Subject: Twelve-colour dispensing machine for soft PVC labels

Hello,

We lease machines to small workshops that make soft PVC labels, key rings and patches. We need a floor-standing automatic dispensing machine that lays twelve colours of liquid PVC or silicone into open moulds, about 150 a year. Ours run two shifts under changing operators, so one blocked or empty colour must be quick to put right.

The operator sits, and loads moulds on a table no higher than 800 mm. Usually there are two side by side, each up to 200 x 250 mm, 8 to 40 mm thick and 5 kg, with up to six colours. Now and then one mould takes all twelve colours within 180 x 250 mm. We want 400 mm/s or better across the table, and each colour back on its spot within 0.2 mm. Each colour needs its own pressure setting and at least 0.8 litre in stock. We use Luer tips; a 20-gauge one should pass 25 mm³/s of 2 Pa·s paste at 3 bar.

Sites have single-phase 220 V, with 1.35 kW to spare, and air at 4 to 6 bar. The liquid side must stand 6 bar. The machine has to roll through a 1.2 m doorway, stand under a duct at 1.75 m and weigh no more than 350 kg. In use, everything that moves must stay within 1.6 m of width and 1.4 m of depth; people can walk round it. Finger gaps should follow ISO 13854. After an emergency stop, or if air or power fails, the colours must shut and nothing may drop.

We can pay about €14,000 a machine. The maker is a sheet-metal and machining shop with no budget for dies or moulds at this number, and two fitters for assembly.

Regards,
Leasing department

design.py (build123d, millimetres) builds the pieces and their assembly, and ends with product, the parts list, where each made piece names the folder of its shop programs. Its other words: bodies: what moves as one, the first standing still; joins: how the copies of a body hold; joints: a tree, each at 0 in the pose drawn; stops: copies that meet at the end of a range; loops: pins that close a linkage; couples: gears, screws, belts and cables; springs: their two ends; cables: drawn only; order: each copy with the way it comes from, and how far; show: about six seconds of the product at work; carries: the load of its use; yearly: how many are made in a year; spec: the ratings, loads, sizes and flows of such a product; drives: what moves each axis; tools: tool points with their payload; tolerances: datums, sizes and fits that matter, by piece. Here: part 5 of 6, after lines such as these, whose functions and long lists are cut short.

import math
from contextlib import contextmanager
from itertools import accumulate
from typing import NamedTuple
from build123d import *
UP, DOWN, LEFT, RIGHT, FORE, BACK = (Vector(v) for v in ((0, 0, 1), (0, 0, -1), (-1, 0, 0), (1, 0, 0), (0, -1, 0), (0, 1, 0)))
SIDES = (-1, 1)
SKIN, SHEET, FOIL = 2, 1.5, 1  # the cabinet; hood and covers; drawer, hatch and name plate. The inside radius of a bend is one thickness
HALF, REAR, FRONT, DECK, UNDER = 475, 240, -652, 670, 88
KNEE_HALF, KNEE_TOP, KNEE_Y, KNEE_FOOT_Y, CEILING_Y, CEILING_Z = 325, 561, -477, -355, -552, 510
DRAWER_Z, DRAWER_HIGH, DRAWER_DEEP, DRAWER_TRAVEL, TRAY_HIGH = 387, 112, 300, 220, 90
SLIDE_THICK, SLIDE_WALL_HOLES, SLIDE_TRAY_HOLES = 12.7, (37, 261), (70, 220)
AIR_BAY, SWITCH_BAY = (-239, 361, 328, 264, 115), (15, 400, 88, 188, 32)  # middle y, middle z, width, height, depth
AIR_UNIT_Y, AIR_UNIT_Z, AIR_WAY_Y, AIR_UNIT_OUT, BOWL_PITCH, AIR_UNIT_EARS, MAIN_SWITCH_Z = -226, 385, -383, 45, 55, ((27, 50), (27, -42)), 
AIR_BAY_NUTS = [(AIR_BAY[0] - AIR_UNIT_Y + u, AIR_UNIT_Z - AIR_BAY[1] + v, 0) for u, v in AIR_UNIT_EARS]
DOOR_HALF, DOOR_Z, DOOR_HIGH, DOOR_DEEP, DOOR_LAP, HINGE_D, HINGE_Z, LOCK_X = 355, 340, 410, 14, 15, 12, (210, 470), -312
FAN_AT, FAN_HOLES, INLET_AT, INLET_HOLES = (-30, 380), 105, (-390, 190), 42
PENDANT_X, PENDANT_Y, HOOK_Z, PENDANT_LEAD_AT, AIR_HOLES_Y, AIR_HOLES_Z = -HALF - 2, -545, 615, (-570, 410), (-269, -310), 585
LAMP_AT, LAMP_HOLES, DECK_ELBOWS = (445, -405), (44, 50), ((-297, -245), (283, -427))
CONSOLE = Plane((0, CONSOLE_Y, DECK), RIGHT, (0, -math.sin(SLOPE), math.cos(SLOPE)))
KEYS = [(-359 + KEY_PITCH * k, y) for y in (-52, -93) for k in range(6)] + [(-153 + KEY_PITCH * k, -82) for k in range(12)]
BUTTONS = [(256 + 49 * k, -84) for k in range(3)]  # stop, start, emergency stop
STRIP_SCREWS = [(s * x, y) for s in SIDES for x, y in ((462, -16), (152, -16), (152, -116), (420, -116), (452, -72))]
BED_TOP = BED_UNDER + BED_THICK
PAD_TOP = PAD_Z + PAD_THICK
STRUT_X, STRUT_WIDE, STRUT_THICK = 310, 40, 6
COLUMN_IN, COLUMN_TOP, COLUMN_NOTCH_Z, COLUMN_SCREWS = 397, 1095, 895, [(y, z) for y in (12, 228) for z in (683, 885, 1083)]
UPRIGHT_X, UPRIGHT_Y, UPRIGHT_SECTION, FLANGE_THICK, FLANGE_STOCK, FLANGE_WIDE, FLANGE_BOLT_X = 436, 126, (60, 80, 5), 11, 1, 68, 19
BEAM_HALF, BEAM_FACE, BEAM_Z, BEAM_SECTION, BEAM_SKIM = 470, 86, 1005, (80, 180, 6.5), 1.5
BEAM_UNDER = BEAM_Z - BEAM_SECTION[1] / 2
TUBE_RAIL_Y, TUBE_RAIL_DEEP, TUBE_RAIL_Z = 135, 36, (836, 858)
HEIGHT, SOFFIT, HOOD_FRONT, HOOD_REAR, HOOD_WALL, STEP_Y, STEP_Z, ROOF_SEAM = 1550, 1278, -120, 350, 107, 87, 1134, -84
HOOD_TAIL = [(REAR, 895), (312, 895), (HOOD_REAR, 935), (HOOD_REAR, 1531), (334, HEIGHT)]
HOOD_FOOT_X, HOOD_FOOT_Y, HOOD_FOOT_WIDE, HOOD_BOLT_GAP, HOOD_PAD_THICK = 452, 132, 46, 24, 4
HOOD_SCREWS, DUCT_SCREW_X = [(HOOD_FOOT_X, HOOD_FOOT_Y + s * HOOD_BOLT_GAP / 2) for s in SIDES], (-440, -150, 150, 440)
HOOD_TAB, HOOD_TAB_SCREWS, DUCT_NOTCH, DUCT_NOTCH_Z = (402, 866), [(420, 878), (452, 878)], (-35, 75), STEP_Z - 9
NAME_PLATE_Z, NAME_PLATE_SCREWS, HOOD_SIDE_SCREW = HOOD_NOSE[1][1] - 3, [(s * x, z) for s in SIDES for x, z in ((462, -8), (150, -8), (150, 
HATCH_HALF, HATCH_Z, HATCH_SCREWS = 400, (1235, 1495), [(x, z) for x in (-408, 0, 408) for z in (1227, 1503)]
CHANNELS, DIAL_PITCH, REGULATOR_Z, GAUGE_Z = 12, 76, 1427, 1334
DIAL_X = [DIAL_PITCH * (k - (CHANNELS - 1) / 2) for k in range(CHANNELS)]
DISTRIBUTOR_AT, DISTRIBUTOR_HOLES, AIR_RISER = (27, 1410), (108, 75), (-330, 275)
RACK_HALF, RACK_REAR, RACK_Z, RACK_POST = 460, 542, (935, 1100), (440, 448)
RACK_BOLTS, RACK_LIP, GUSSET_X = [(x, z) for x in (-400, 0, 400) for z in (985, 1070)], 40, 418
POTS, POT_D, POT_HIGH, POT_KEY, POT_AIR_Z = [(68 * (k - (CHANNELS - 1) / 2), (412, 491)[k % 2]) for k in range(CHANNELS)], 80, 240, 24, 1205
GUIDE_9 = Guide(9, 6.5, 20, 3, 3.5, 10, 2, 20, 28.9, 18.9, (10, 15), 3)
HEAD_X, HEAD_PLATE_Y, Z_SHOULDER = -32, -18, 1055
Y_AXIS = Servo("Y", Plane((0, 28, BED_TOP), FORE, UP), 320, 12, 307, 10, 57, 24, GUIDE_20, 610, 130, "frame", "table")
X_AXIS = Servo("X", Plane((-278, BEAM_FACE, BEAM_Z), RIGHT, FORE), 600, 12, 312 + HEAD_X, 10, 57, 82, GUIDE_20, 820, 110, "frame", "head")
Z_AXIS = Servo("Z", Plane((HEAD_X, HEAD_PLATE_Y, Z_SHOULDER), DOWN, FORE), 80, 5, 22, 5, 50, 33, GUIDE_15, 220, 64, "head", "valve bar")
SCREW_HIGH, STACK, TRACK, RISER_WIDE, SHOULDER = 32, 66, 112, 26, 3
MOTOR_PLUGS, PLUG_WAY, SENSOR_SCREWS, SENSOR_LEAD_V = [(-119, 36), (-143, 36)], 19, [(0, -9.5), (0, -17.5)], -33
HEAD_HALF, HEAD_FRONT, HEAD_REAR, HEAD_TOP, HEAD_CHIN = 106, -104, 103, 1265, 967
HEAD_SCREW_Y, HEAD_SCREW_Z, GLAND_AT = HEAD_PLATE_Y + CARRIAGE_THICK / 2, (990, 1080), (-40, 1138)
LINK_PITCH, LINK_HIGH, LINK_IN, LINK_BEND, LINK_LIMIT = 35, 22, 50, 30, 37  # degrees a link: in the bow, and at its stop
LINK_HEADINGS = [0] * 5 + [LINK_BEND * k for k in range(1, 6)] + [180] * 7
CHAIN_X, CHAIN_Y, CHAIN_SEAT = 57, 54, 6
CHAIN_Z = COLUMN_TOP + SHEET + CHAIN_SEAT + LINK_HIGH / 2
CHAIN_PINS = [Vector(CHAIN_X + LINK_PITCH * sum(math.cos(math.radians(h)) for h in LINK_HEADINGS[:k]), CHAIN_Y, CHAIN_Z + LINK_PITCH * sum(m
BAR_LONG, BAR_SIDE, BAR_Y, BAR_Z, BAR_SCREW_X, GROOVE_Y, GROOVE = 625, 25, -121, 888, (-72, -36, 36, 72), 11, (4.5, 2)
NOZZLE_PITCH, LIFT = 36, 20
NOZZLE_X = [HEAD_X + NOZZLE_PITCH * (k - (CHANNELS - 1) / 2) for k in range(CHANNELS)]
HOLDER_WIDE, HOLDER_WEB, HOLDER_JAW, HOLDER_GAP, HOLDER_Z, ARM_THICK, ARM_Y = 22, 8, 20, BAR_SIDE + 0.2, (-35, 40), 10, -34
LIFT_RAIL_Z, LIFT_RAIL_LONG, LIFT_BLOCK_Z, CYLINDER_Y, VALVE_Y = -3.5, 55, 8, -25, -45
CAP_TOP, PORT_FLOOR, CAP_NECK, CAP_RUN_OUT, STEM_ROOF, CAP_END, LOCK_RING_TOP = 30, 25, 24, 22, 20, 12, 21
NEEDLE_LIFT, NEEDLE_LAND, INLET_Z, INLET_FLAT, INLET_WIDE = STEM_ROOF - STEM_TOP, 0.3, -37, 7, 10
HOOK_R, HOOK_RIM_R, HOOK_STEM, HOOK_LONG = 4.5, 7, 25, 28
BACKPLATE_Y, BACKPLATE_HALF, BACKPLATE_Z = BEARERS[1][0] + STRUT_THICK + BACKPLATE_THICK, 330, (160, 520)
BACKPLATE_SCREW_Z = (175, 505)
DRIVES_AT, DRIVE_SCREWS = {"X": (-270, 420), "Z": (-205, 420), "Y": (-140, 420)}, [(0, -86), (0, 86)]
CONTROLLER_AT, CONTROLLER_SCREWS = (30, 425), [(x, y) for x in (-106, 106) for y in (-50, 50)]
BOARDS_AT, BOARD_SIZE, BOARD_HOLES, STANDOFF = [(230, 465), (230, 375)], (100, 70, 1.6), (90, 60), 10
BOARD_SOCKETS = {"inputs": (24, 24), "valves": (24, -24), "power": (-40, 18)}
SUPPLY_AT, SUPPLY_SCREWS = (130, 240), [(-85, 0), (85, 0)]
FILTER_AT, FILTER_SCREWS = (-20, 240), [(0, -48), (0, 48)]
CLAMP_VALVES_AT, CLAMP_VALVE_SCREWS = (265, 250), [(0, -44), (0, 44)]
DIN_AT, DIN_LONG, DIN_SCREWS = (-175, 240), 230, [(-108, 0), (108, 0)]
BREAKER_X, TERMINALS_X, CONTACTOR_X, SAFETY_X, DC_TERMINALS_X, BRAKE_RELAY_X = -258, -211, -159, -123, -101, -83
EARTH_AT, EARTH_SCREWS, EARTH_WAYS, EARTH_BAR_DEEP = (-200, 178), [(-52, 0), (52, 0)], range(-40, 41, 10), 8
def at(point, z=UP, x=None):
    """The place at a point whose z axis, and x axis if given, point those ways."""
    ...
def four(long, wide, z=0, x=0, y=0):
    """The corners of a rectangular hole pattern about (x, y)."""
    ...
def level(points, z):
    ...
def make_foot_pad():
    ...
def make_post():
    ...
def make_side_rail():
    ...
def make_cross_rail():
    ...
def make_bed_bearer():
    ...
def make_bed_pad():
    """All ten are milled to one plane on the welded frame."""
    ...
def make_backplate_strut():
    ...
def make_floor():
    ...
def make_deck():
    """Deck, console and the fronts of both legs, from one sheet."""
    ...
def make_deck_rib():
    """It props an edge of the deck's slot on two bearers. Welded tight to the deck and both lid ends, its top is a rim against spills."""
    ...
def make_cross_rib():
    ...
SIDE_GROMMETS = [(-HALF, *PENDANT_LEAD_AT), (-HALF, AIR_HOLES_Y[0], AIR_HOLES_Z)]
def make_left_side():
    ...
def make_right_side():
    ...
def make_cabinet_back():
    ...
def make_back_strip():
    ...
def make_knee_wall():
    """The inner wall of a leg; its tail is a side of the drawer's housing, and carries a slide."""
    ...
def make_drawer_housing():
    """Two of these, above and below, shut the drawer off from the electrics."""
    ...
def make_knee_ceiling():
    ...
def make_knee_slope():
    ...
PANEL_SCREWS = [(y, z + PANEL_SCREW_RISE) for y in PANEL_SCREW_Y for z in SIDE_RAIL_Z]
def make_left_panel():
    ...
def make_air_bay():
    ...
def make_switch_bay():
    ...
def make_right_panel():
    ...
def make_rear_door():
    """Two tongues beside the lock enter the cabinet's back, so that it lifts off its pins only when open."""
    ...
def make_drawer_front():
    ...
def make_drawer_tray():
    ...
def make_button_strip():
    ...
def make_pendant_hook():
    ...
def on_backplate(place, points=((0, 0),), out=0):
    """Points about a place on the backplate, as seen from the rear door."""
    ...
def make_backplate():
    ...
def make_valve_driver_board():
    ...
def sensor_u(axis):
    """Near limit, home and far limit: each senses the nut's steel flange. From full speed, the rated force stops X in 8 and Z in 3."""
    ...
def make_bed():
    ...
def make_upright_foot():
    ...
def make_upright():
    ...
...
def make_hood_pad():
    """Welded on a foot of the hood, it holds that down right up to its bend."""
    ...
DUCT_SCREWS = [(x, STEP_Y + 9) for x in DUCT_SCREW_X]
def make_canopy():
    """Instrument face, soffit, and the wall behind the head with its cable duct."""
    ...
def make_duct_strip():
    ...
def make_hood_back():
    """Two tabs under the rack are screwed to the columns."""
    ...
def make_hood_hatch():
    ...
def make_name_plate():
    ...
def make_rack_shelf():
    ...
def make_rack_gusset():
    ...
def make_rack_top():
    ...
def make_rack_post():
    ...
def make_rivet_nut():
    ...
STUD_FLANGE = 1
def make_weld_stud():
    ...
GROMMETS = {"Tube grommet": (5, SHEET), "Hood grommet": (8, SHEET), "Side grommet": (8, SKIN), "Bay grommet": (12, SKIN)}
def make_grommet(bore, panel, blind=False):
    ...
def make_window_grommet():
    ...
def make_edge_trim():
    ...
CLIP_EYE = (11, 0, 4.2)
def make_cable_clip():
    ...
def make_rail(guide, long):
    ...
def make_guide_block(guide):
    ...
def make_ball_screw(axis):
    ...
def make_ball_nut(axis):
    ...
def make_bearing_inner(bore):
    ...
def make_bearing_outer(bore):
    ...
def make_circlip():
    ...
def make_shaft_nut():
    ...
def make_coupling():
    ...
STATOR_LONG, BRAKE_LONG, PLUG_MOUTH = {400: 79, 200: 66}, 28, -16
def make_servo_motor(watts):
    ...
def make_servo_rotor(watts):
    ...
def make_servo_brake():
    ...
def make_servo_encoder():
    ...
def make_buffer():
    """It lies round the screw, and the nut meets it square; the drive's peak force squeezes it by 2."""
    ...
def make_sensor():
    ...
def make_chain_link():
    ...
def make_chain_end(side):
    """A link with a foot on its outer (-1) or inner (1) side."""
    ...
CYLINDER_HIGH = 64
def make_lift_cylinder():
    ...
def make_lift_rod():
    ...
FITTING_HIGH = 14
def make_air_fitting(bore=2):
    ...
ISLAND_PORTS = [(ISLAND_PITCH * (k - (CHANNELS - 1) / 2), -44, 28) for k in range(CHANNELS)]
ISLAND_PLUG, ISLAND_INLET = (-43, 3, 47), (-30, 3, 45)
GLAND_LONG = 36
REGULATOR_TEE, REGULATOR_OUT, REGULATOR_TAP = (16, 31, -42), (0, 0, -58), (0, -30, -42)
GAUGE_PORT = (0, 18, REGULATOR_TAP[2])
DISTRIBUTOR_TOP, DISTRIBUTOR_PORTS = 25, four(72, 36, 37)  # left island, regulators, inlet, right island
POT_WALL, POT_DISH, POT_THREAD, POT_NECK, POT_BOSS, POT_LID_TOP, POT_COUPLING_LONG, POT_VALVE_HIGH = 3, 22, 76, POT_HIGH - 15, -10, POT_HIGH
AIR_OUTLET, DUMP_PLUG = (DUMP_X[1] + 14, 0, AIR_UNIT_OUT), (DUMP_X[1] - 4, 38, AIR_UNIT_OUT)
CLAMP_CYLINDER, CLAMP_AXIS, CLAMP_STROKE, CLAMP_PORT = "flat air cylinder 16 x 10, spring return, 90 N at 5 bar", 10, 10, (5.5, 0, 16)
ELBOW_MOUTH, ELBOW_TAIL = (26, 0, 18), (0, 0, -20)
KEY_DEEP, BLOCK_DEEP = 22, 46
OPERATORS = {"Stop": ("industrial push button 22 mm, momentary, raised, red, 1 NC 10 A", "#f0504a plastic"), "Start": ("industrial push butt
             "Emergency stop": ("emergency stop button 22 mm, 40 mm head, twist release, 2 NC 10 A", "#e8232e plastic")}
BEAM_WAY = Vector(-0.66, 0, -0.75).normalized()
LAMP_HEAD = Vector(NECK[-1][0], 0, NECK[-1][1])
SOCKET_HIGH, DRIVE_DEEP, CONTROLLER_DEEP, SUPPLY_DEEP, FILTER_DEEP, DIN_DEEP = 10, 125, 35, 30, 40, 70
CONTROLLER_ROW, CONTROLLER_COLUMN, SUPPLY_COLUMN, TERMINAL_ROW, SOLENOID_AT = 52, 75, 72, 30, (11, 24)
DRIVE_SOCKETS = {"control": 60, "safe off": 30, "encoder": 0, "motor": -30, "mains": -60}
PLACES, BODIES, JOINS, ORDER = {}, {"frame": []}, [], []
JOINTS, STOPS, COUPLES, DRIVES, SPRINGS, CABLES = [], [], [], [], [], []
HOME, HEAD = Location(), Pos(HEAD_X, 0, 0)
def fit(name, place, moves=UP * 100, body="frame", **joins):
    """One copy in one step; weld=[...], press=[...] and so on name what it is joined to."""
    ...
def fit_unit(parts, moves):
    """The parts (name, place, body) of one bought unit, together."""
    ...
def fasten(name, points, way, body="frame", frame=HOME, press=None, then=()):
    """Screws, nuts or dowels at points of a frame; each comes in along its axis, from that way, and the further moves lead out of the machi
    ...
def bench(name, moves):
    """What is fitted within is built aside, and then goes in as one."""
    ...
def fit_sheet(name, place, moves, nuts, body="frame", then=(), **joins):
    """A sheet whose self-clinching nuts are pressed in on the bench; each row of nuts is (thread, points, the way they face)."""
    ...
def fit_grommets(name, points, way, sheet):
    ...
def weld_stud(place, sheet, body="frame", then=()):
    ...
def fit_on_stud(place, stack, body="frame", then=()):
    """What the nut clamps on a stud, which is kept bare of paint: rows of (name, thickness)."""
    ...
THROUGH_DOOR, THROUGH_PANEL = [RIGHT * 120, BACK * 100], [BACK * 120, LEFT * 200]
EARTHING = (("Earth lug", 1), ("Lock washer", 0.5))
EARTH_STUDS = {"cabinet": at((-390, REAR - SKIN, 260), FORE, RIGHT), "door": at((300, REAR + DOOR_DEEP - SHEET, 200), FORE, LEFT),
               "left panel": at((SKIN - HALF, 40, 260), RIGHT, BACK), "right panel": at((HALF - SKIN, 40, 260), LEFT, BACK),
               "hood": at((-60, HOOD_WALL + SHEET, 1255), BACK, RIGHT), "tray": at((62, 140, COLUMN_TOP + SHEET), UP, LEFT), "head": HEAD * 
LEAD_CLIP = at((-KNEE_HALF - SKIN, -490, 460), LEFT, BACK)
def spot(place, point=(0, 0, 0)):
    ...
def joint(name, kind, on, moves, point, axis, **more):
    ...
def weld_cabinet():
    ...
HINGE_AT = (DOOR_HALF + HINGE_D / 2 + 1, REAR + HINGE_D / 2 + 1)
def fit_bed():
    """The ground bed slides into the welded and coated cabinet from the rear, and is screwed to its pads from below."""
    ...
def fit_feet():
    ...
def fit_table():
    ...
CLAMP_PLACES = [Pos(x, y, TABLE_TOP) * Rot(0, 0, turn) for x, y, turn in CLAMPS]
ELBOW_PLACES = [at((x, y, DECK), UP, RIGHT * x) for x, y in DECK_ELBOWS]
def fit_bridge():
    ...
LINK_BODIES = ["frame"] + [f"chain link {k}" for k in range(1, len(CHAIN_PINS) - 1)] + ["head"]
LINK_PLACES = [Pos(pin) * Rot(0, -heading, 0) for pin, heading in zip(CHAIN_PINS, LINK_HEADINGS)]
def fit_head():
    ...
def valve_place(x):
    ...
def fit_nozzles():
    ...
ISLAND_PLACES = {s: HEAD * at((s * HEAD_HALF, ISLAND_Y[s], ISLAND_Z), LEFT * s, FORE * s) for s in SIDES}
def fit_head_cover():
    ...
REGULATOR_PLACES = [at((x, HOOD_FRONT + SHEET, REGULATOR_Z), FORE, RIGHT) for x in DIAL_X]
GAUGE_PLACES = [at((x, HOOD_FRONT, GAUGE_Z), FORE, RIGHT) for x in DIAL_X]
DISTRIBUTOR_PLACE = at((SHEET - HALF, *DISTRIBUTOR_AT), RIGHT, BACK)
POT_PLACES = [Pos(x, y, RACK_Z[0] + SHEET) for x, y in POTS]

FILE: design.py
def fit_hood():
    with bench("hood", BACK * 400):
        plate_screws = [(x, HOOD_FRONT, NAME_PLATE_Z + z) for x, z in NAME_PLATE_SCREWS]
        canopy = fit_sheet("Canopy", HOME, UP * 100, [(3, level(DUCT_SCREWS, STEP_Z - SHEET), DOWN), (3, [(x, y + SHEET, z) for x, y, z in plate_screws], BACK)])
        left = fit_sheet("Left hood side", HOME, LEFT * 60, [(4, [(SHEET - HALF, *HOOD_SIDE_SCREW)], RIGHT)], weld=[canopy])
        right = fit("Right hood side", HOME, RIGHT * 60, weld=[canopy])
        for s, side in zip(SIDES, (left, right)):
            fit("Hood pad", at((s * HOOD_FOOT_X, HOOD_FOOT_Y, COLUMN_TOP + SHEET), UP, RIGHT * s), BACK * 260, weld=[side])
        weld_stud(EARTH_STUDS["hood"], canopy, then=[BACK * 260])
        nuts = [(d, [(x, HOOD_REAR - SHEET, z) for x, z in screws], FORE) for d, screws in ((3, HATCH_SCREWS), (6, RACK_BOLTS))]
        back = fit_sheet("Hood back", HOME, BACK * 450, nuts, weld=[left, right, canopy])
        fit_on_stud(EARTH_STUDS["hood"], EARTHING, then=[BACK * 260])
        fit_grommets("Tube grommet", [(x, HOOD_REAR, POT_AIR_Z) for x, _ in POTS], BACK, back)
        fit_grommets("Hood grommet", [(*AIR_RISER, HOOD_TAIL[0][1])], DOWN, back)
        fit("Edge trim", Pos(0, STEP_Y, DUCT_NOTCH_Z), DOWN * 280, clamp=[canopy])
        fasten("Button screw M4x6", [(-HALF, *HOOD_SIDE_SCREW)], LEFT)
        fit("Name plate", Pos(0, HOOD_FRONT, NAME_PLATE_Z), FORE * 20)
        fasten("Button screw M3x6", [(x, y - FOIL, z) for x, y, z in plate_screws], FORE)
        fit("Duct strip", Pos(0, 0, STEP_Z), [FORE * 40, DOWN * 80])
        fasten("Button screw M3x6", level(DUCT_SCREWS, STEP_Z + SHEET), UP)
        for x, regulator, gauge in zip(DIAL_X, REGULATOR_PLACES, GAUGE_PLACES):
            through_hatch = [BACK * 45, BACK * 30 + LEFT * (x / 16), BACK * 80 + LEFT * (x / 16), BACK * 400]
            fit("Regulator", regulator, through_hatch)
            fit("Outlet fitting", regulator * at(REGULATOR_OUT, DOWN), through_hatch)
            fit("Regulator nut", regulator * Pos(0, 0, SHEET), FORE * 50)
            fit_unit([("Gauge", gauge, "frame"), ("Gauge dial", gauge, "frame")], FORE * 50)
            fit("Gauge clamp", gauge * Pos(0, 0, -SHEET), through_hatch)
        fit("Air distributor", DISTRIBUTOR_PLACE, [RIGHT * 120, BACK * 420])
        fit("Safety valve", DISTRIBUTOR_PLACE * Pos(0, 0, DISTRIBUTOR_TOP), [RIGHT * 120, BACK * 420])
        fasten("Button screw M4x8", four(*DISTRIBUTOR_HOLES, -SHEET), DOWN, frame=DISTRIBUTOR_PLACE)
    feet = [(s * x, y) for x, y in HOOD_SCREWS for s in SIDES]
    fasten("Cap screw M6x16", level(feet, COLUMN_TOP + SHEET + HOOD_PAD_THICK), UP, then=[UP * (HEIGHT - COLUMN_TOP)])
    fit_grommets("Blind grommet", level(feet, HEIGHT), UP, back)
    fasten("Button screw M6x12", [(s * x, REAR + SHEET, z) for x, z in HOOD_TAB_SCREWS for s in SIDES], BACK)
    with bench("rack shelf", BACK * 50):
        shelf = fit("Rack shelf", HOME)
        for s in SIDES:
            fit("Rack gusset", Pos(s * GUSSET_X, 0, 0), UP * 180, weld=[shelf])
    fasten("Button screw M6x12", [(x, HOOD_REAR + SHEET, z) for x, z in RACK_BOLTS], BACK)
    posts = [(s * RACK_POST[0], RACK_POST[1]) for s in SIDES]
    for x, y in posts:
        fit("Rack post", Pos(x, y, RACK_Z[0] + SHEET), [UP * 50, BACK * 130])
    fasten("Button screw M6x12", level(posts, RACK_Z[0]), DOWN)
    fit("Rack top", HOME, BACK * 220)
    fasten("Button screw M6x12", level(posts, RACK_Z[1]), UP)
    fit("Hood hatch", Pos(0, HOOD_REAR, 0), BACK * 220)
    fasten("Button screw M3x6", [(x, HOOD_REAR + FOIL, z) for x, z in HATCH_SCREWS], BACK)
    for k, place in enumerate(POT_PLACES, 1):
        with bench(f"pot {k}", UP * 680):
            pot, _ = fit_unit([("Pot", place, "frame"), ("Pot lid", place, "frame")], UP)
            fit("Pot valve", place * Pos(0, 0, POT_LID_TOP), UP * 20)
            fit("Pot coupling", place * at((0, 0, POT_BOSS), DOWN), DOWN * 20)
        JOINS.append([pot, shelf, "rests"])
    for s, x in zip(SIDES, (-HALF, HALF - SHEET)):
        fit("Column panel", Pos(x, 0, 0), RIGHT * (50 * s))
        fasten("Button screw M4x6", [(s * HALF, y, z) for y, z in COLUMN_SCREWS], RIGHT * s)


def backplate_place(place, out=0):
    return at(on_backplate(place, out=out)[0], BACK, LEFT)


def fit_electrics():
    fit_on_stud(EARTH_STUDS["cabinet"], EARTHING, then=THROUGH_DOOR)
    fit_on_stud(LEAD_CLIP, [("Cable clip", 2.4), EARTHING[1]], then=THROUGH_PANEL)
    with bench("backplate", BACK * 260):
        fit("Backplate", HOME)
        modules = [("Servo drive", place, DRIVE_SCREWS) for place in DRIVES_AT.values()]
        modules += [("Controller", CONTROLLER_AT, CONTROLLER_SCREWS), ("Power supply", SUPPLY_AT, SUPPLY_SCREWS), ("Mains filter", FILTER_AT, FILTER_SCREWS), ("Clamp valves", CLAMP_VALVES_AT, CLAMP_VALVE_SCREWS)]
        for name, place, screws in modules:
            fit(name, backplate_place(place), BACK * 150)
            fasten("Button screw M4x6", on_backplate(place, screws, 2), BACK)
        rail = fit("DIN rail", backplate_place(DIN_AT), BACK * 150)
        fasten("Button screw M4x6", on_backplate(DIN_AT, DIN_SCREWS, 1), BACK)
        for name, x in (("Brake relay", BRAKE_RELAY_X), ("DC terminals", DC_TERMINALS_X), ("Safety relay", SAFETY_X), ("Contactor", CONTACTOR_X), ("Terminals", TERMINALS_X), ("Breaker", BREAKER_X)):
            fit(name, backplate_place((x, DIN_AT[1])), LEFT * 280, clamp=[rail])
        fit("Earth bar", backplate_place(EARTH_AT), BACK * 150)
        fasten("Cap screw M4x12", on_backplate(EARTH_AT, EARTH_SCREWS, EARTH_BAR_DEEP), BACK)
        for place in BOARDS_AT:
            fasten("Standoff", on_backplate(place, four(*BOARD_HOLES)), BACK)
            fit("Valve driver board", backplate_place(place, STANDOFF), BACK * 150)
            fasten("Button screw M3x6", on_backplate(place, four(*BOARD_HOLES), STANDOFF + BOARD_SIZE[2]), BACK)
    fasten("Button screw M6x12", [(s * STRUT_X, BACKPLATE_Y, z) for s in SIDES for z in BACKPLATE_SCREW_Z], BACK)
    fit("Mains inlet", INLET_PLACE, BACK * 50)
    fasten("Button screw M3x8", [(0, s * INLET_HOLES / 2, 3) for s in SIDES], UP, frame=INLET_PLACE)
    for place in ELBOW_PLACES:
        fit("Deck elbow", place, UP * 60)
        fasten("Panel nut", [(0, 0, -SKIN)], DOWN, frame=place, then=[DOWN * 90, Plane(place).x_dir * 100, DOWN * 80, Plane(place).x_dir * 150])


INLET_PLACE = at((INLET_AT[0], REAR, INLET_AT[1]), BACK, LEFT)
AIR_UNIT_PLACE = at((AIR_BAY[4] - HALF, AIR_UNIT_Y, AIR_UNIT_Z), LEFT, FORE)
SWITCH_PLACE = at((SWITCH_BAY[4] + SKIN - HALF, SWITCH_BAY[0], MAIN_SWITCH_Z), RIGHT, BACK)
FAN_PLACE = at((HALF - SKIN, *FAN_AT), LEFT, FORE)


def fit_console():
    with bench("button strip", CONSOLE.z_dir * 80):
        fit("Button strip", CONSOLE.location)
        fasten("Key", level(KEYS, SHEET), UP, frame=CONSOLE.location)
        fasten("Panel nut", level(KEYS, 0), DOWN, frame=CONSOLE.location)
        for label, (x, y) in zip(OPERATORS, BUTTONS):
            fit_unit([(f"{label} {part}", CONSOLE.location * Pos(x, y, SHEET), "frame") for part in ("collar", "button")], CONSOLE.z_dir * 30)
            fit(f"{label} contacts", CONSOLE.location * at((x, y, 0), DOWN, RIGHT), CONSOLE.z_dir * -30)
    fasten("Button screw M4x6", level(STRIP_SCREWS, SHEET), UP, frame=CONSOLE.location)
    lamp = Pos(*LAMP_AT, DECK)
    collar, bezel = (lamp * at(LAMP_HEAD + BEAM_WAY * along, BEAM_WAY, BACK) for along in (12, 78))
    fit_unit([("Lamp", lamp, "frame"), ("Lamp bezel", bezel, "frame"), ("Lamp collar", collar, "frame"), ("Lamp button", collar * at((16.5, 0, 0), DOWN), "frame")], UP * 100)
    fasten("Cap screw M4x12", four(*LAMP_HOLES, 6), UP, frame=lamp)


def fit_drawer():
    face = at((0, KNEE_Y, DRAWER_Z), FORE, RIGHT)
    places = {s: at((s * KNEE_HALF, KNEE_Y + SKIN, DRAWER_Z), LEFT * s, BACK) for s in SIDES}
    with bench("drawer", FORE * 500):
        tray = fit("Drawer tray", Pos(0, KNEE_Y + SKIN, DRAWER_Z), body="drawer")
        front = fit("Drawer front", face, FORE * 30, "drawer", weld=[tray])
        fit("Drawer pull", face, FORE * 30, "drawer", snap=[front])
        for s, place in places.items():
            pair = fit_unit([("Slide outer", place, "frame"), ("Slide inner", place, "drawer")], RIGHT * (30 * s))
            fasten("Button screw M4x8", [(x, 0, SLIDE_THICK + FOIL) for x in SLIDE_TRAY_HOLES], UP, "drawer", place, then=[UP * 80])
    for s, place in places.items():
        fasten("Button screw M4x5", [(x, 0, -SKIN) for x in SLIDE_WALL_HOLES], DOWN, frame=place, then=[RIGHT * (200 * s)])
    joint("drawer", "slide", "frame", "drawer", spot(face), FORE, range=[0, DRAWER_TRAVEL])
    STOPS.extend({"joint": "drawer", "at": end, "between": pair} for end in (0, DRAWER_TRAVEL))


def fit_panels():
    with bench("left panel", LEFT * 140):
        panel = fit("Left panel", Pos(-HALF, 0, 0))
        air_bay, switch_bay = (at((SKIN + deep - HALF, y, z), LEFT, FORE) for y, z, _, _, deep in (AIR_BAY, SWITCH_BAY))
        fit_sheet("Air bay", air_bay, RIGHT * 130, [(4, AIR_BAY_NUTS, DOWN)], weld=[panel])
        fit("Switch bay", switch_bay, RIGHT * 130, weld=[panel])
        weld_stud(EARTH_STUDS["left panel"], panel, then=[RIGHT * 130])
        fit_on_stud(EARTH_STUDS["left panel"], EARTHING, then=[RIGHT * 130])
        fit_grommets("Bay grommet", [(AIR_BAY[4] + SKIN - HALF, AIR_WAY_Y, AIR_UNIT_Z)], RIGHT, "Air bay-1")
        bowls = [AIR_UNIT_PLACE * at((x, -33, AIR_UNIT_OUT), BACK, UP) for x in (0, BOWL_PITCH)]
        fit_unit([("Air unit", AIR_UNIT_PLACE, "frame"), ("Dump valve", AIR_UNIT_PLACE, "frame"), ("Air unit dial", AIR_UNIT_PLACE * Pos(0, 2, AIR_UNIT_OUT + 45), "frame"),
                  *[(f"Air unit {part}", bowl, "frame") for bowl in bowls for part in ("bowl", "catch")]], LEFT * 130)
        fasten("Button screw M4x8", level(AIR_UNIT_EARS, 3), UP, frame=AIR_UNIT_PLACE)
        fit("Main switch handle", SWITCH_PLACE * at((0, 0, -SKIN), DOWN, RIGHT), LEFT * 60)
        fit("Main switch", SWITCH_PLACE, RIGHT * 90)
    with bench("right panel", RIGHT * 60):
        weld_stud(EARTH_STUDS["right panel"], fit("Right panel", Pos(HALF - SKIN, 0, 0)))
        fit_on_stud(EARTH_STUDS["right panel"], EARTHING)
        fit("Fan", FAN_PLACE, LEFT * 30)
        fasten("Button screw M4x10", four(FAN_HOLES, FAN_HOLES, -SKIN), DOWN, frame=FAN_PLACE)
    for s in SIDES:
        fasten("Button screw M4x16", [(s * HALF, y, z) for y, z in PANEL_SCREWS], RIGHT * s)
    fit_grommets("Side grommet", SIDE_GROMMETS, LEFT, "Left side-1")
    hook = fit("Pendant hook", at((-HALF, PENDANT_Y, HOOK_Z), LEFT), LEFT * 30)
    fasten("Button screw M4x35", [(-HALF - HOOK_LONG, PENDANT_Y, HOOK_Z)], LEFT)
    place = at((PENDANT_X, PENDANT_Y, HOOK_Z + HOOK_R), LEFT, FORE)
    pendant, *_ = fit_unit([(name, place, "frame") for name in ("Pendant", "Pendant screen", "Pendant keypad")], [UP * 2.8, LEFT * 60])
    JOINS.append([pendant, hook, "rests"])


def fit_door():
    lock = at((LOCK_X, REAR + DOOR_DEEP, DOOR_Z), BACK, RIGHT)
    with bench("rear door", {"turn": {"at": [*HINGE_AT, 0], "axis": list(DOWN), "angle": 10}, "path": [list(UP * 22), list(BACK * 60)]}):
        door = fit("Rear door", at((0, REAR + DOOR_DEEP, DOOR_Z), FORE, RIGHT), body="door")
        for z in HINGE_Z:
            fit("Hinge socket", Pos(*HINGE_AT, z), RIGHT * 30, "door", weld=[door])
        weld_stud(EARTH_STUDS["door"], door, "door")
        fit_on_stud(EARTH_STUDS["door"], EARTHING, "door")
        barrel = fit("Lock barrel", lock, BACK * 30, "door")
        fit("Lock nut", lock * at((0, 0, -SHEET), DOWN), FORE * 30, "door")
    cam = fit("Lock cam", lock, [FORE * 165, LEFT * 200], "door lock")
    joint("door", "hinge", "frame", "door", (*HINGE_AT, HINGE_Z[0]), DOWN, range=[0, 180], after={"door lock": 90}, lifts_off=True)
    joint("door lock", "hinge", "door", "door lock", spot(lock), BACK, holds_by=[barrel, cam])


weld_cabinet()
fit_feet()
fit_bed()
fit_electrics()
fit_drawer()
fit_table()
fit_bridge()
fit_head()
fit_nozzles()
fit_head_cover()
fit_hood()
fit_console()
fit_door()
fit_panels()


# ---------------------------------------------------------------- cables and tubes

MAINS, POWER, SIGNAL, EARTH = "black rubber", "orange rubber", "grey rubber", "#7ab51d rubber"
AIR, WHITE, CLEAR_TUBE = "#2a7fd0 plastic", "white plastic", "#e4eaf0 plastic"
BEND = 3.2  # least radius of a bend, in diameters


def held(body, point, way):
    """A point of a cable whose direction is given."""
    return body, Vector(point), Vector(way).normalized()


def lay(d, finish, *route):
    """A cable along a route of corners, which are rounded, and held points; a body's name holds for the corners after it."""
    body, stations, through = "frame", [], []
    for item in route:
        if isinstance(item, str):
            body = item
        else:
            stations.append(item if isinstance(tuple(item)[0], str) else (body, Vector(item), None))
    for k, (body, point, way) in enumerate(stations):
        legs = [(b[1] - a[1]).normalized() for a, b in zip(stations, stations[1:])][max(k - 1, 0):k + 1]
        if way is not None or len(legs) == 1:
            through.append((body, point, legs[0] if way is None else way))
        else:
            reach = BEND * d * math.tan(math.radians(legs[0].get_angle(legs[1]) / 2))
            through += [(body, point - legs[0] * max(reach, 1), legs[0]), (body, point + legs[1] * max(reach, 1), legs[1])]
    CABLES.append({"d": d, "finish": finish, "through": [[body, [round(v, 2) for v in point], [round(v, 4) for v in way]] for body, point, way in through]})


def socket(place, deep, x=0, y=0):
    return on_backplate(place, [(x, y)], deep + SOCKET_HIGH)[0]


def into(mouth, lane):
    """From a lane behind the backplate's parts into a socket."""
    return [Vector(mouth.X, lane, mouth.Z), mouth]


def jumper(d, finish, a, b, lane):
    """From socket to socket, round a square corner where there is room for one."""
    corner = [(b.X, lane, a.Z)] if min(abs(a.X - b.X), abs(a.Z - b.Z)) > 2 * BEND * d + 1 else []
    lay(d, finish, *into(a, lane)[::-1], *corner, *into(b, lane))


def drive(axis, kind):
    return socket(DRIVES_AT[axis], DRIVE_DEEP, 0, DRIVE_SOCKETS[kind])


def on_rail(x, row, shift=0):
    return socket((x + shift, DIN_AT[1]), DIN_DEEP, 0, TERMINAL_ROW * row)


def controller(x, y):
    return socket(CONTROLLER_AT, CONTROLLER_DEEP, x, y)


def supply(terminal):
    return socket(SUPPLY_AT, SUPPLY_DEEP, SUPPLY_COLUMN, 35 - 12 * terminal)


def clamp_valve(k, row):
    """Its coil is in the upper row, its outlet in the lower."""
    return socket(CLAMP_VALVES_AT, FILTER_DEEP, -SIDES[k] * SOLENOID_AT[0], row * SOLENOID_AT[1])


def board(k, kind):
    return socket(BOARDS_AT[k], STANDOFF, *BOARD_SOCKETS[kind])


LOOM_X, LOOM_Z = UPRIGHT_X - 18, BACKPLATE_Z[1] + 10
INPUTS = (controller(x, CONTROLLER_ROW) for x in range(78, -80, -10))
EARTHS = iter(on_backplate(EARTH_AT, [(x, 0) for x in EARTH_WAYS], EARTH_BAR_DEEP))


def to_input():
    """Over the backplate's upper edge to the controller's next free input."""
    mouth = next(INPUTS)
    return [(mouth.X, 105, LOOM_Z), *into(mouth, 105)]


def earth_lug(name):
    return spot(EARTH_STUDS[name], (18, 0, STUD_FLANGE + 2.5))


def to_earth(x, lane):
    """From beside the backplate's lower edge to the earth bar's next free terminal."""
    return [(x, lane, EARTH_AT[1]), *into(next(EARTHS), lane)]


def down_upright(side, lane):
    """From inside the beam down through an upright and the bed, past the frame's side rail."""
    return [(side * LOOM_X, lane, z) for z in (BEAM_UNDER + 35, 505)]


def plug(axis, k, z=SCREW_HIGH + PLUG_MOUTH):
    return axis.plane.from_local_coords((*MOTOR_PLUGS[k], z))


def sensor_lead(axis, u, *more):
    return [axis.plane.from_local_coords(point) for point in ((u, -22, 5), (u, more[0][1], 5), *more)]


def wire_cabinet():
    inlet, feed, load = spot(INLET_PLACE, (0, 6, -26)), *(spot(SWITCH_PLACE, (10, 13 * s, BLOCK_DEEP)) for s in SIDES)
    breaker = on_rail(BREAKER_X, 1)
    lay(7, MAINS, inlet, inlet + FORE * 50, (-355, feed.Y, 240), (-355, feed.Y, feed.Z), feed)
    lay(7, MAINS, load, (-345, load.Y, load.Z), (-345, 150, breaker.Z), *into(breaker, 150))
    earth, cabinet, hood, tray = spot(INLET_PLACE, (0, -12, -26)), *map(earth_lug, ("cabinet", "hood", "tray"))
    lay(3, EARTH, held("door", earth_lug("door"), LEFT), held("frame", (220, 215, 300), (-1, -1, 6)), held("frame", (150, 200, 370), LEFT), held("frame", (20, 190, EARTH_AT[1]), LEFT), *into(next(EARTHS), 190))
    for lug, lane in ((earth_lug("right panel"), 196), (earth_lug("left panel"), 172)):
        lay(3, EARTH, lug, lug + BACK * 20, (0.85 * lug.X, lug.Y + 20, lug.Z), (0.85 * lug.X, lane, lug.Z), *to_earth(0.85 * lug.X, lane))
    lay(3, EARTH, cabinet, cabinet + RIGHT * 14, (cabinet.X + 14, 164, cabinet.Z), *to_earth(cabinet.X + 14, 164))
    lay(3, EARTH, earth, *to_earth(earth.X, 156))
    jumper(3, EARTH, next(EARTHS), on_rail(TERMINALS_X, -1), 130)
    for lug, x, lane in ((hood, -14, 132), (tray, 18, 126)):
        lay(3, EARTH, lug, (x, lug.Y, lug.Z), (x, lug.Y, BEAM_Z), *down_upright(-1, lane), *to_earth(-LOOM_X, lane))
    jumper(7, MAINS, on_rail(BREAKER_X, -1), socket(FILTER_AT, FILTER_DEEP, 0, -TERMINAL_ROW), 155)
    jumper(7, MAINS, socket(FILTER_AT, FILTER_DEEP, 10, TERMINAL_ROW), on_rail(CONTACTOR_X, 1), 150)
    jumper(6, MAINS, socket(FILTER_AT, FILTER_DEEP, -10, TERMINAL_ROW), supply(0), 112)
    jumper(7, MAINS, on_rail(CONTACTOR_X, -1), on_rail(TERMINALS_X, -1, 7), 140)
    for k, axis in enumerate(DRIVES_AT):
        jumper(7, MAINS, on_rail(TERMINALS_X, 1, 18 * (k - 1)), drive(axis, "mains"), 195)
        jumper(6, SIGNAL, controller(CONTROLLER_COLUMN, 20 - 20 * k), drive(axis, "control"), 210 - 8 * k)
        jumper(4, SIGNAL, on_rail(SAFETY_X, 1, 7 * (k - 1)), drive(axis, "safe off"), 184)
    jumper(5, MAINS, supply(1), controller(-60, -CONTROLLER_ROW), 96)
    jumper(4, MAINS, on_rail(SAFETY_X, -1, 8), supply(2), 132)
    jumper(4, SIGNAL, on_rail(SAFETY_X, -1, -8), on_rail(CONTACTOR_X, 0), 128)
    switched = (on_rail(DC_TERMINALS_X, row, shift) for row in SIDES for shift in (6, 0, -6))
    jumper(4, MAINS, on_rail(SAFETY_X, -1, -3), next(switched), 126)
    jumper(4, MAINS, next(switched), on_rail(BRAKE_RELAY_X, 0), 138)
    dump, way = spot(AIR_UNIT_PLACE, DUMP_PLUG), Vector(-348, AIR_WAY_Y - 4, AIR_UNIT_Z - 1.2)
    mouth = next(switched)
    lay(3, MAINS, dump, (dump.X, way.Y, dump.Z), (dump.X, way.Y, way.Z), way, (way.X, way.Y, 280), (way.X, 148, 280), (way.X, 148, mouth.Z), *into(mouth, 148))
    jumper(4, MAINS, next(switched), controller(60, -CONTROLLER_ROW), 158)
    jumper(4, SIGNAL, on_rail(BRAKE_RELAY_X, 1, 4), drive("Z", "control") + UP * 8, 216)
    jumper(4, POWER, on_rail(BRAKE_RELAY_X, 1, -4), drive("Z", "motor") + DOWN * 8, 204)
    for k in range(len(BOARDS_AT)):
        jumper(4, MAINS, next(switched), board(k, "power"), 176 - 30 * k)
        jumper(6, SIGNAL, controller(-CONTROLLER_COLUMN, 18 - 36 * k), board(k, "inputs"), 104)
        jumper(4, SIGNAL, controller(-30 - 10 * k, -CONTROLLER_ROW), clamp_valve(k, 1), 120 + 6 * k)
    jumper(4, SIGNAL, on_rail(SAFETY_X, -1, 3), controller(70, -CONTROLLER_ROW), 165)
    fan = spot(FAN_PLACE, (-45, -53, 25))
    lay(4, MAINS, fan, fan + LEFT * 60, (fan.X - 60, 140, fan.Z), (fan.X - 60, 140, supply(4).Z), *into(supply(4), 140))
    lamp = Vector(*LAMP_AT, DECK)
    lay(5, MAINS, lamp, lamp + DOWN * 50, (400, lamp.Y, DECK - 50), (400, lamp.Y, 290), (400, 150, 290), (400, 150, supply(5).Z), *into(supply(5), 150))
    # The pendant's lead lies in a loop on the floor, from which 1.3 m can be drawn out through the grommet; the clip then takes the pull.
    clip, low = spot(LEAD_CLIP * Pos(0, 0, STUD_FLANGE), CLIP_EYE), PAD_TOP + 3.5
    lay(6, MAINS, (PENDANT_X, *PENDANT_LEAD_AT), (-400, *PENDANT_LEAD_AT), (-400, -530, low), (-400, -100, low), (-350, -100, low), (-350, clip.Y, low),
        clip + DOWN * 40, (clip.X, clip.Y, LOOM_Z), (-90, -60, LOOM_Z), *to_input())

    def behind_console(point, deep):
        return [CONSOLE.from_local_coords((*point, -z)) for z in (deep, deep + 22)]

    def over_bearer(x):
        return [(x, -556, 604), (x, -470, 604), (x, -440, LOOM_Z)]

    # One harness passes from key to key: a core for each, and a common return.
    keys = [behind_console(key, KEY_DEEP - SHEET) for key in KEYS[:5:-1] + KEYS[:6]]
    for a, b in zip(keys, keys[1:]):
        lay(4, SIGNAL, *a, *b[::-1])
    lay(4, SIGNAL, *keys[-1], *over_bearer(KEYS[5][0])[1:], (-70, -60, LOOM_Z), *to_input())
    for u in sensor_u(Y_AXIS):
        lay(3, SIGNAL, *sensor_lead(Y_AXIS, u, (u, SENSOR_LEAD_V, LOOM_Z - BED_TOP)), *to_input())
    for k, button in enumerate(BUTTONS):
        lane = 165 + 5 * k
        end = [(110 + 10 * k, lane, LOOM_Z), (110 + 10 * k, lane, DIN_AT[1]), *into(on_rail(SAFETY_X, 0, 9 - 6 * k), lane)] if k else to_input()
        lay(4, SIGNAL, *behind_console(button, BLOCK_DEEP), *over_bearer(button[0]), (110 + 10 * k, -60, LOOM_Z), *end)
    for k, (d, finish, kind) in enumerate(MOTOR_CABLES):
        lay(d, finish, plug(Y_AXIS, k), plug(Y_AXIS, k, -95), (-30, 220 + 8 * k, BED_TOP - 95), *into(drive("Y", kind), 220 + 8 * k))
        mouth, lane = plug(X_AXIS, k), 104 + 36 * k
        lay(d, finish, mouth, (mouth.X, lane, mouth.Z), *down_upright(-1, lane), (-340, 195, 505), *into(drive("X", kind), 195))
    for k, u in enumerate(sensor_u(X_AXIS)):
        lane = 103 + 4 * k
        lay(3, SIGNAL, *sensor_lead(X_AXIS, u, (u, SENSOR_LEAD_V, BEAM_FACE - lane)), *down_upright(1, lane), *into(next(INPUTS), lane))


MOTOR_CABLES = ((7, POWER, "motor"), (6, SIGNAL, "encoder"))
CHAIN_FILL = {"right air": 4, "right island": 6, "motor": 7, "encoder": 6, "sensor 0": 3, "sensor 1": 3, "sensor 2": 3, "left island": 6, "left air": 4, "earth": 3}
CHAIN_LANES = {name: CHAIN_Y - LINK_IN / 2 + edge - d / 2 for (name, d), edge in zip(CHAIN_FILL.items(), accumulate(d + 0.45 for d in CHAIN_FILL.values()))}


def through_chain(name):
    """From the head through every link, and back under the duct."""
    lane = CHAIN_LANES[name]
    links = [held(body, spot(place, (LINK_PITCH / 2, lane - CHAIN_Y, 0)), -Plane(place).x_dir) for body, place in zip(LINK_BODIES, LINK_PLACES)]
    return [*links[::-1], "frame", Vector(lane - CHAIN_Y, lane, CHAIN_Z)]


def down_from_head(name, side, lane):
    *chain, duct = through_chain(name)
    return [*chain, duct, (duct.X, UPRIGHT_Y, CHAIN_Z), (duct.X, UPRIGHT_Y, BEAM_Z), *down_upright(side, lane)]


def chain_mouth(name, x):
    return HEAD_X + x, CHAIN_LANES[name], CHAIN_PINS[-1].Z


def wire_head():
    lug = earth_lug("head")
    lay(3, EARTH, "head", lug, lug + UP * 10, lug + UP * 10 + RIGHT * 20, chain_mouth("earth", lug.X + 20 - HEAD_X), *down_from_head("earth", -1, 120), *to_earth(-LOOM_X, 120))
    for k, (d, finish, kind) in enumerate(MOTOR_CABLES):
        mouth, lane = plug(Z_AXIS, k), CHAIN_LANES[kind]
        lay(d, finish, "head", mouth, (mouth.X, lane, mouth.Z), (HEAD_X - 24, lane, mouth.Z), chain_mouth(kind, -24),
            *down_from_head(kind, -1, 112 + 36 * k), (-340, 220, 505), *into(drive("Z", kind), 220))
    for k, u in enumerate(sensor_u(Z_AXIS)):
        name, v, lane = f"sensor {k}", -34 - 3.2 * k, 116 + 4 * k
        lead = sensor_lead(Z_AXIS, u, (u, v, 28), (-108, v, 28))
        lay(3, SIGNAL, "head", *lead, (HEAD_X + v, CHAIN_LANES[name], lead[-1].Z), chain_mouth(name, v), *down_from_head(name, 1, lane), *into(next(INPUTS), lane))
    for k, (s, side) in enumerate(zip(SIDES, ("left", "right"))):
        port, name, lane = spot(ISLAND_PLACES[s], ISLAND_PLUG), f"{side} island", 136 + 8 * k
        lay(6, SIGNAL, "head", port, (HEAD_X + (-36, -4)[k], port.Y - 8 * k, port.Z), chain_mouth(name, (-50, -4)[k]), *down_from_head(name, 1, lane), *into(board(k, "valves"), lane))
        port, name, lane = spot(ISLAND_PLACES[s], ISLAND_INLET), f"{side} air", 170 + 8 * k
        source, chain = spot(DISTRIBUTOR_PLACE, DISTRIBUTOR_PORTS[3 * k]), through_chain(name)
        lay(4, AIR, "head", port, (HEAD_X + (-45, 4)[k], port.Y, port.Z), chain_mouth(name, (-57, 4)[k]), *chain,
            (chain[-1].X, lane, CHAIN_Z), (-395, lane, CHAIN_Z), (-395, lane, source.Z), (-395, source.Y, source.Z), source)


# A conduit's loop on the right, from its gland to above the valves: body, point from the head's middle, direction
CONDUIT = [("head", (HEAD_HALF + SHEET + GLAND_LONG, *GLAND_AT), RIGHT), ("head", (308, -46, 1133), (10, -0.7, -0.7)), ("head", (383, -93, 1086), (0, -1, -1)),
           ("valve bar", (308, -141, 1038), (-10, -1.5, -1.5)), ("valve bar", (226, BAR_Y + CYLINDER_Y, 1034), LEFT)]
CONDUIT_END = [("valve bar", (70, BAR_Y + CYLINDER_Y, 1034), LEFT), ("valve bar", (12, -160, 1016), (-10, -4, -9))]
BUNDLE = [(r * math.cos(2 * math.pi * k / n), r * math.sin(2 * math.pi * k / n)) for n, r in ((3, 1.8), (9, 4.8)) for k in range(n)]


def conduit(side, points, offset=(0, 0)):
    def flip(v):
        return Vector(side * v.X, v.Y, v.Z)

    square = (FORE + UP).normalized()
    return [held(body, flip(Vector(point) + square * offset[0] + square.cross(Vector(way).normalized()) * offset[1]) + RIGHT * HEAD_X, flip(Vector(way))) for body, point, way in points]


def pipe_valves():
    for s in SIDES:
        lay(16, WHITE, *conduit(s, CONDUIT + CONDUIT_END))
    for k, x in enumerate(NOZZLE_X):
        s, lift, valve = SIDES[2 * k // CHANNELS], f"lift {k + 1}", valve_place(x)
        ends = ([held("valve bar", (x, BAR_Y + CYLINDER_Y, BAR_Z + HOLDER_Z[1] + CYLINDER_HIGH + FITTING_HIGH), DOWN)],
                [held("valve bar", (x - 17 * s, BAR_Y + VALVE_Y - 8, 985), DOWN), held(lift, spot(valve, (0, 0, CAP_TOP + FITTING_HIGH)), DOWN)])
        for n, end in enumerate(ends, 2 * k % CHANNELS):
            port, loop = spot(ISLAND_PLACES[s], ISLAND_PORTS[n]), conduit(s, CONDUIT, BUNDLE[n])
            first, last = loop[0][1], loop[-1][1]
            lay(3, CLEAR_TUBE, "head", port, port + DOWN * 10, (port.X, first.Y, first.Z), *loop, held("valve bar", (x + 22 * s, last.Y, last.Z), LEFT * s), *end)
        # The PTFE feed tube hangs in a loop behind the deck, which gives it slack for the head's travel.
        outlet, inlet = spot(POT_PLACES[k], (0, 0, POT_BOSS - POT_COUPLING_LONG)), spot(valve, (0, INLET_FLAT + FITTING_HIGH, INLET_Z))
        rail = Vector(HEAD_X + (x - HEAD_X) / 3, TUBE_RAIL_Y + TUBE_RAIL_DEEP - 6, TUBE_RAIL_Z[1] + 3.5)
        lay(4, CLEAR_TUBE, held("frame", outlet, DOWN), held("frame", ((outlet.X + rail.X) / 2, outlet.Y / 2 + 135, DECK - 90), (rail.X - outlet.X, -170, 0)),
            held("head", (rail.X, REAR + 25, DECK + 60), (0, -1, 8)), held("head", rail, FORE), held(lift, inlet + BACK * 55, FORE), held(lift, inlet, FORE))

def pipe_air():
    outlet, (hole, riser) = spot(AIR_UNIT_PLACE, AIR_OUTLET), (AIR_HOLES_Y[0], Vector(AIR_RISER))
    inlet = spot(DISTRIBUTOR_PLACE, DISTRIBUTOR_PORTS[2])
    main, branch = outlet + UP * 2.5, outlet + DOWN * 3.5
    lay(6, WHITE, main, (main.X, AIR_WAY_Y, main.Z), (-336, AIR_WAY_Y, main.Z), (-336, hole, AIR_HOLES_Z), held("frame", (-HALF, hole, AIR_HOLES_Z), LEFT),
        held("frame", (-HALF - 22, hole + 22, AIR_HOLES_Z + 3), (0, 10, 2)), held("frame", (-HALF - 18, -180, DECK - 20), (1, 4, 10)), held("frame", (-450, -145, DECK + 18), (10, 6, 0)),
        held("frame", (riser.X, 20, DECK + 4), BACK), riser + UP * (DECK + 4), riser + UP * inlet.Z, (riser.X, inlet.Y, inlet.Z), inlet)
    manifold = on_backplate(CLAMP_VALVES_AT, [(-22, 0)], 20)[0]
    lay(4, AIR, branch, (branch.X, AIR_WAY_Y, branch.Z), (-342, AIR_WAY_Y, branch.Z), (-342, AIR_WAY_Y, manifold.Z), (-342, -120, manifold.Z), (340, -120, manifold.Z), (340, manifold.Y, manifold.Z), manifold)
    loops = ([held("frame", (-385, -215, DECK + 6), (-1, -0.3, 0)), held("frame", (-420, -300, DECK + 8), FORE), held("frame", (-395, -455, DECK + 50), (4, -10, 4))],
             [held("frame", (348, -385, DECK + 8), BACK), held("frame", (372, -290, DECK + 5), RIGHT), held("frame", (396, -400, DECK + 40), (0, -10, 3))])
    for k, (elbow, clamp, loop) in enumerate(zip(ELBOW_PLACES, CLAMP_PLACES, loops)):
        valve, tail, x = clamp_valve(k, -1), spot(elbow, ELBOW_TAIL), 358 - 8 * k
        lay(4, AIR, *into(valve, 116 - 8 * k)[::-1], (x, 116 - 8 * k, valve.Z), (x, -100, valve.Z), (x, -100, 560), (tail.X, tail.Y, 560), tail)
        lay(4, CLEAR_TUBE, held("frame", spot(elbow, ELBOW_MOUTH), Plane(elbow).x_dir), *loop,
            held("table", spot(clamp, (-45 - 50 * k, 0, CLAMP_PORT[2])), Plane(clamp).x_dir), held("table", spot(clamp, CLAMP_PORT), Plane(clamp).x_dir))
    # The regulators are fed from tee to tee, and the last tee is plugged.
    tees = [[spot(place, (s * REGULATOR_TEE[0], *REGULATOR_TEE[1:])) for s in SIDES] for place in REGULATOR_PLACES]
    source, first = spot(DISTRIBUTOR_PLACE, DISTRIBUTOR_PORTS[1]), tees[0][0]
    lay(6, AIR, source, (-412, source.Y, source.Z), (-412, source.Y, 1475), (-458, -30, 1475), (-458, first.Y, first.Z), first)
    for a, b in zip(tees, tees[1:]):
        lay(6, AIR, a[1], b[0])
    for regulator, gauge, pot in zip(REGULATOR_PLACES, GAUGE_PLACES, POT_PLACES):
        out, lid = spot(regulator, REGULATOR_OUT) + BACK * FITTING_HIGH, spot(pot, (0, 0, POT_LID_TOP + POT_VALVE_HIGH))
        lay(4, AIR, spot(regulator, REGULATOR_TAP), spot(gauge * Pos(0, 0, -SHEET), GAUGE_PORT))
        lay(4, CLEAR_TUBE, out, out + BACK * 14, (lid.X, 40, SOFFIT + 30), (lid.X, 140, SOFFIT + 20), (lid.X, 300, POT_AIR_Z), (lid.X, HOOD_REAR + 18, POT_AIR_Z),
            held("frame", (lid.X, (HOOD_REAR + 18 + lid.Y) / 2, lid.Z + 60), BACK), held("frame", lid, DOWN))


wire_cabinet()
wire_head()
pipe_valves()
pipe_air()


# ---------------------------------------------------------------- show


def traverse(shifts, seconds, table=()):
    bow = [k for k in range(1, len(LINK_HEADINGS)) if LINK_HEADINGS[k] != LINK_HEADINGS[k - 1]]
    moves = []
    for n, (last, shift) in enumerate(zip(shifts, shifts[1:])):
        links = {LINK_BODIES[k]: LINK_BEND * ((k - shift in bow) - (k in bow)) for k in range(1, len(LINK_BODIES) - 2) if k != bow[0] + min(shift, last)}
        moves.append({"move": {"x": 2 * LINK_PITCH * shift, **links, **({"y": table[n]} if table else {})}, "seconds": seconds, "steady": True})
    return moves


def nozzles(kind, value):
    return {f"{kind} {k}": value for k in (3, 10)}


SHOW = [
    {"move": {"clamp 1": CLAMP_STROKE, "clamp 2": CLAMP_STROKE}, "seconds": 0.2},
    {"move": {"y": 190}, "seconds": 0.6},
    *traverse([0, 1, 2, 3, 4], 0.15),
    *traverse([4, 3, 2, 1], 0.15),
    {"move": {"y": 140, "z": -57, **nozzles("lift", LIFT)}, "seconds": 0.4},
    {"move": nozzles("needle", NEEDLE_LIFT), "seconds": 0.1},
    *traverse([1, 0, 1, 0, -1], 0.45, table=(95, 50, 140, 50)),
    {"move": nozzles("needle", 0), "seconds": 0.1},
    {"move": {"z": 0, **nozzles("lift", 0)}, "seconds": 0.4},
    *traverse([-1, -2, -3, -2, -1, 0], 0.15),
    {"move": {"y": 0}, "seconds": 0.4},
    {"move": {"clamp 1": 0, "clamp 2": 0}, "seconds": 0.2},
]


def placed(name, piece):
    return [place * piece for place in PLACES[name]]


if __name__ == "__main__":
    assembly = Compound(children=[
        *placed("Foot pad", make_foot_pad()),  # Foot pad
        *placed("Post", make_post()),  # Post
        *placed("Side rail", make_side_rail()),  # Side rail
        *placed("Cross rail", make_cross_rail()),  # Cross rail
        *placed("Bed bearer", make_bed_bearer()),  # Bed bearer
        *placed("Bed pad", make_bed_pad()),  # Bed pad
        *placed("Backplate strut", make_backplate_strut()),  # Backplate strut
        *placed("Floor", make_floor()),  # Floor
        *placed("Deck", make_deck()),  # Deck
        *placed("Deck rib", make_deck_rib()),  # Deck rib
        *placed("Cross rib", make_cross_rib()),  # Cross rib
        *placed("Left side", make_left_side()),  # Left side
        *placed("Right side", make_right_side()),  # Right side
        *placed("Cabinet back", make_cabinet_back()),  # Cabinet back
        *placed("Back strip", make_back_strip()),  # Back strip
        *placed("Knee wall", make_knee_wall()),  # Knee wall
        *placed("Drawer housing", make_drawer_housing()),  # Drawer housing
        *placed("Knee ceiling", make_knee_ceiling()),  # Knee ceiling
        *placed("Knee slope", make_knee_slope()),  # Knee slope
        *placed("Left panel", make_left_panel()),  # Left panel
        *placed("Air bay", make_air_bay()),  # Air bay
        *placed("Switch bay", make_switch_bay()),  # Switch bay
        *placed("Right panel", make_right_panel()),  # Right panel
        *placed("Rear door", make_rear_door()),  # Rear door
        *placed("Drawer front", make_drawer_front()),  # Drawer front
        *placed("Drawer tray", make_drawer_tray()),  # Drawer tray
        *placed("Button strip", make_button_strip()),  # Button strip
        *placed("Pendant hook", make_pendant_hook()),  # Pendant hook
        *placed("Backplate", make_backplate()),  # Backplate
        *placed("Valve driver board", make_valve_driver_board()),  # Valve driver board
        *placed("Bed", make_bed()),  # Bed
        *placed("Upright foot", make_upright_foot()),  # Upright foot
        *placed("Upright", make_upright()),  # Upright
        *placed("Upright head", make_upright_head()),  # Upright head
        *placed("Beam foot", make_beam_foot()),  # Beam foot
        *placed("Beam", make_beam()),  # Beam
        *placed("X riser", make_x_riser()),  # X riser
        *placed("Y riser", make_y_riser()),  # Y riser
        *placed("Z riser", make_z_riser()),  # Z riser
        *placed("Drive housing", make_drive_housing()),  # Drive housing
        *placed("Bearing cap", make_bearing_cap()),  # Bearing cap
        *placed("Bearing spacer", make_bearing_spacer()),  # Bearing spacer
        *placed("End support", make_end_support()),  # End support
        *placed("Nut housing", make_nut_housing()),  # Nut housing
        *placed("Saddle", make_saddle()),  # Saddle
        *placed("X carriage", make_x_carriage()),  # X carriage
        *placed("Head plate", make_head_plate()),  # Head plate
        *placed("Z slide", make_z_slide()),  # Z slide
        *placed("Bolster", make_bolster()),  # Bolster
        *placed("Mould plate", make_mould_plate()),  # Mould plate
        *placed("Side fence", make_side_fence()),  # Side fence
        *placed("Rear fence", make_rear_fence()),  # Rear fence
        *placed("Mould stop", make_mould_stop()),  # Mould stop
        *placed("Clamp jaw", make_clamp_jaw()),  # Clamp jaw
        *placed("Lid end", make_lid_end()),  # Lid end
        *placed("Y lid", make_y_lid()),  # Y lid
        *placed("Left column", make_left_column()),  # Left column
        *placed("Right column", make_right_column()),  # Right column
        *placed("Column panel", make_column_panel()),  # Column panel
        *placed("Beam cover", make_beam_cover()),  # Beam cover
        *placed("Chain tray", make_chain_tray()),  # Chain tray
        *placed("Tray guard", make_tray_guard()),  # Tray guard
        *placed("Tube rail", make_tube_rail()),  # Tube rail
        *placed("Head cover", make_head_cover()),  # Head cover
        *placed("Left cheek", make_left_cheek()),  # Left cheek
        *placed("Right cheek", make_right_cheek()),  # Right cheek
        *placed("Chain hanger", make_chain_hanger()),  # Chain hanger
        *placed("Valve bar", make_valve_bar()),  # Valve bar
        *placed("Holder", make_holder()),  # Holder
        *placed("Valve slider", make_valve_slider()),  # Valve slider
        *placed("Valve body", make_valve_body()),  # Valve body
        *placed("Valve cap", make_valve_cap()),  # Valve cap
        *placed("Lock ring", make_lock_ring()),  # Lock ring
        *placed("Valve seat", make_valve_seat()),  # Valve seat
        *placed("Tip nut", make_tip_nut()),  # Tip nut
        *placed("Valve piston", make_valve_piston()),  # Valve piston
        *placed("Valve needle", make_valve_needle()),  # Valve needle
        *placed("Needle guide", make_needle_guide()),  # Needle guide
        *placed("Valve spring", make_valve_spring()),  # Valve spring
        *placed("Lift spring", make_lift_spring()),  # Lift spring
        *placed("Left hood side", make_left_hood_side()),  # Left hood side
        *placed("Right hood side", make_right_hood_side()),  # Right hood side
        *placed("Hood pad", make_hood_pad()),  # Hood pad
        *placed("Canopy", make_canopy()),  # Canopy
        *placed("Duct strip", make_duct_strip()),  # Duct strip
        *placed("Hood back", make_hood_back()),  # Hood back
        *placed("Hood hatch", make_hood_hatch()),  # Hood hatch
        *placed("Name plate", make_name_plate()),  # Name plate
        *placed("Rack shelf", make_rack_shelf()),  # Rack shelf
        *placed("Rack gusset", make_rack_gusset()),  # Rack gusset
        *placed("Rack top", make_rack_top()),  # Rack top
        *placed("Rack post", make_rack_post()),  # Rack post
        *placed("Rivet nut", make_rivet_nut()),  # Rivet nut
        *placed("Weld stud", make_weld_stud()),  # Weld stud
        *placed("Tube grommet", make_grommet(*GROMMETS["Tube grommet"])),  # Tube grommet
        *placed("Hood grommet", make_grommet(*GROMMETS["Hood grommet"])),  # Hood grommet
        *placed("Side grommet", make_grommet(*GROMMETS["Side grommet"])),  # Side grommet
        *placed("Bay grommet", make_grommet(*GROMMETS["Bay grommet"])),  # Bay grommet
        *placed("Blind grommet", make_grommet(8, SHEET, blind=True)),  # Blind grommet
        *placed("Window grommet", make_window_grommet()),  # Window grommet
        *placed("Edge trim", make_edge_trim()),  # Edge trim
        *placed("Cable clip", make_cable_clip()),  # Cable clip
        *placed("X rail", make_rail(X_AXIS.guide, X_AXIS.rail_long)),  # X rail
        *placed("X guide block", make_guide_block(X_AXIS.guide)),  # X guide block
        *placed("Y rail", make_rail(Y_AXIS.guide, Y_AXIS.rail_long)),  # Y rail
        *placed("Y guide block", make_guide_block(Y_AXIS.guide)),  # Y guide block
        *placed("Z rail", make_rail(Z_AXIS.guide, Z_AXIS.rail_long)),  # Z rail
        *placed("Z guide block", make_guide_block(Z_AXIS.guide)),  # Z guide block
        *placed("Lift rail", make_rail(GUIDE_9, LIFT_RAIL_LONG)),  # Lift rail
        *placed("Lift guide block", make_guide_block(GUIDE_9)),  # Lift guide block
        *placed("X ball screw", make_ball_screw(X_AXIS)),  # X ball screw
        *placed("X ball nut", make_ball_nut(X_AXIS)),  # X ball nut
        *placed("Y ball screw", make_ball_screw(Y_AXIS)),  # Y ball screw
        *placed("Y ball nut", make_ball_nut(Y_AXIS)),  # Y ball nut
        *placed("Z ball screw", make_ball_screw(Z_AXIS)),  # Z ball screw
        *placed("Z ball nut", make_ball_nut(Z_AXIS)),  # Z ball nut
        *placed("Thrust bearing inner", make_bearing_inner(12)),  # Thrust bearing inner
        *placed("Thrust bearing outer", make_bearing_outer(12)),  # Thrust bearing outer
        *placed("End bearing inner", make_bearing_inner(10)),  # End bearing inner
        *placed("End bearing outer", make_bearing_outer(10)),  # End bearing outer
        *placed("Circlip", make_circlip()),  # Circlip
        *placed("Shaft nut", make_shaft_nut()),  # Shaft nut
        *placed("Coupling", make_coupling()),  # Coupling
        *placed("Servo motor", make_servo_motor(400)),  # Servo motor
        *placed("Servo rotor", make_servo_rotor(400)),  # Servo rotor
        *placed("Servo encoder", make_servo_encoder()),  # Servo encoder
        *placed("Z servo motor", make_servo_motor(200)),  # Z servo motor
        *placed("Z servo rotor", make_servo_rotor(200)),  # Z servo rotor
        *placed("Z servo brake", make_servo_brake()),  # Z servo brake
        *placed("Z servo encoder", make_servo_encoder()),  # Z servo encoder
        *placed("Buffer", make_buffer()),  # Buffer
        *placed("Sensor", make_sensor()),  # Sensor
        *placed("Chain link", make_chain_link()),  # Chain link
        *placed("Chain fixed end", make_chain_end(-1)),  # Chain fixed end
        *placed("Chain moving end", make_chain_end(1)),  # Chain moving end
        *placed("Lift cylinder", make_lift_cylinder()),  # Lift cylinder
        *placed("Lift rod", make_lift_rod()),  # Lift rod
        *placed("Air fitting", make_air_fitting()),  # Air fitting
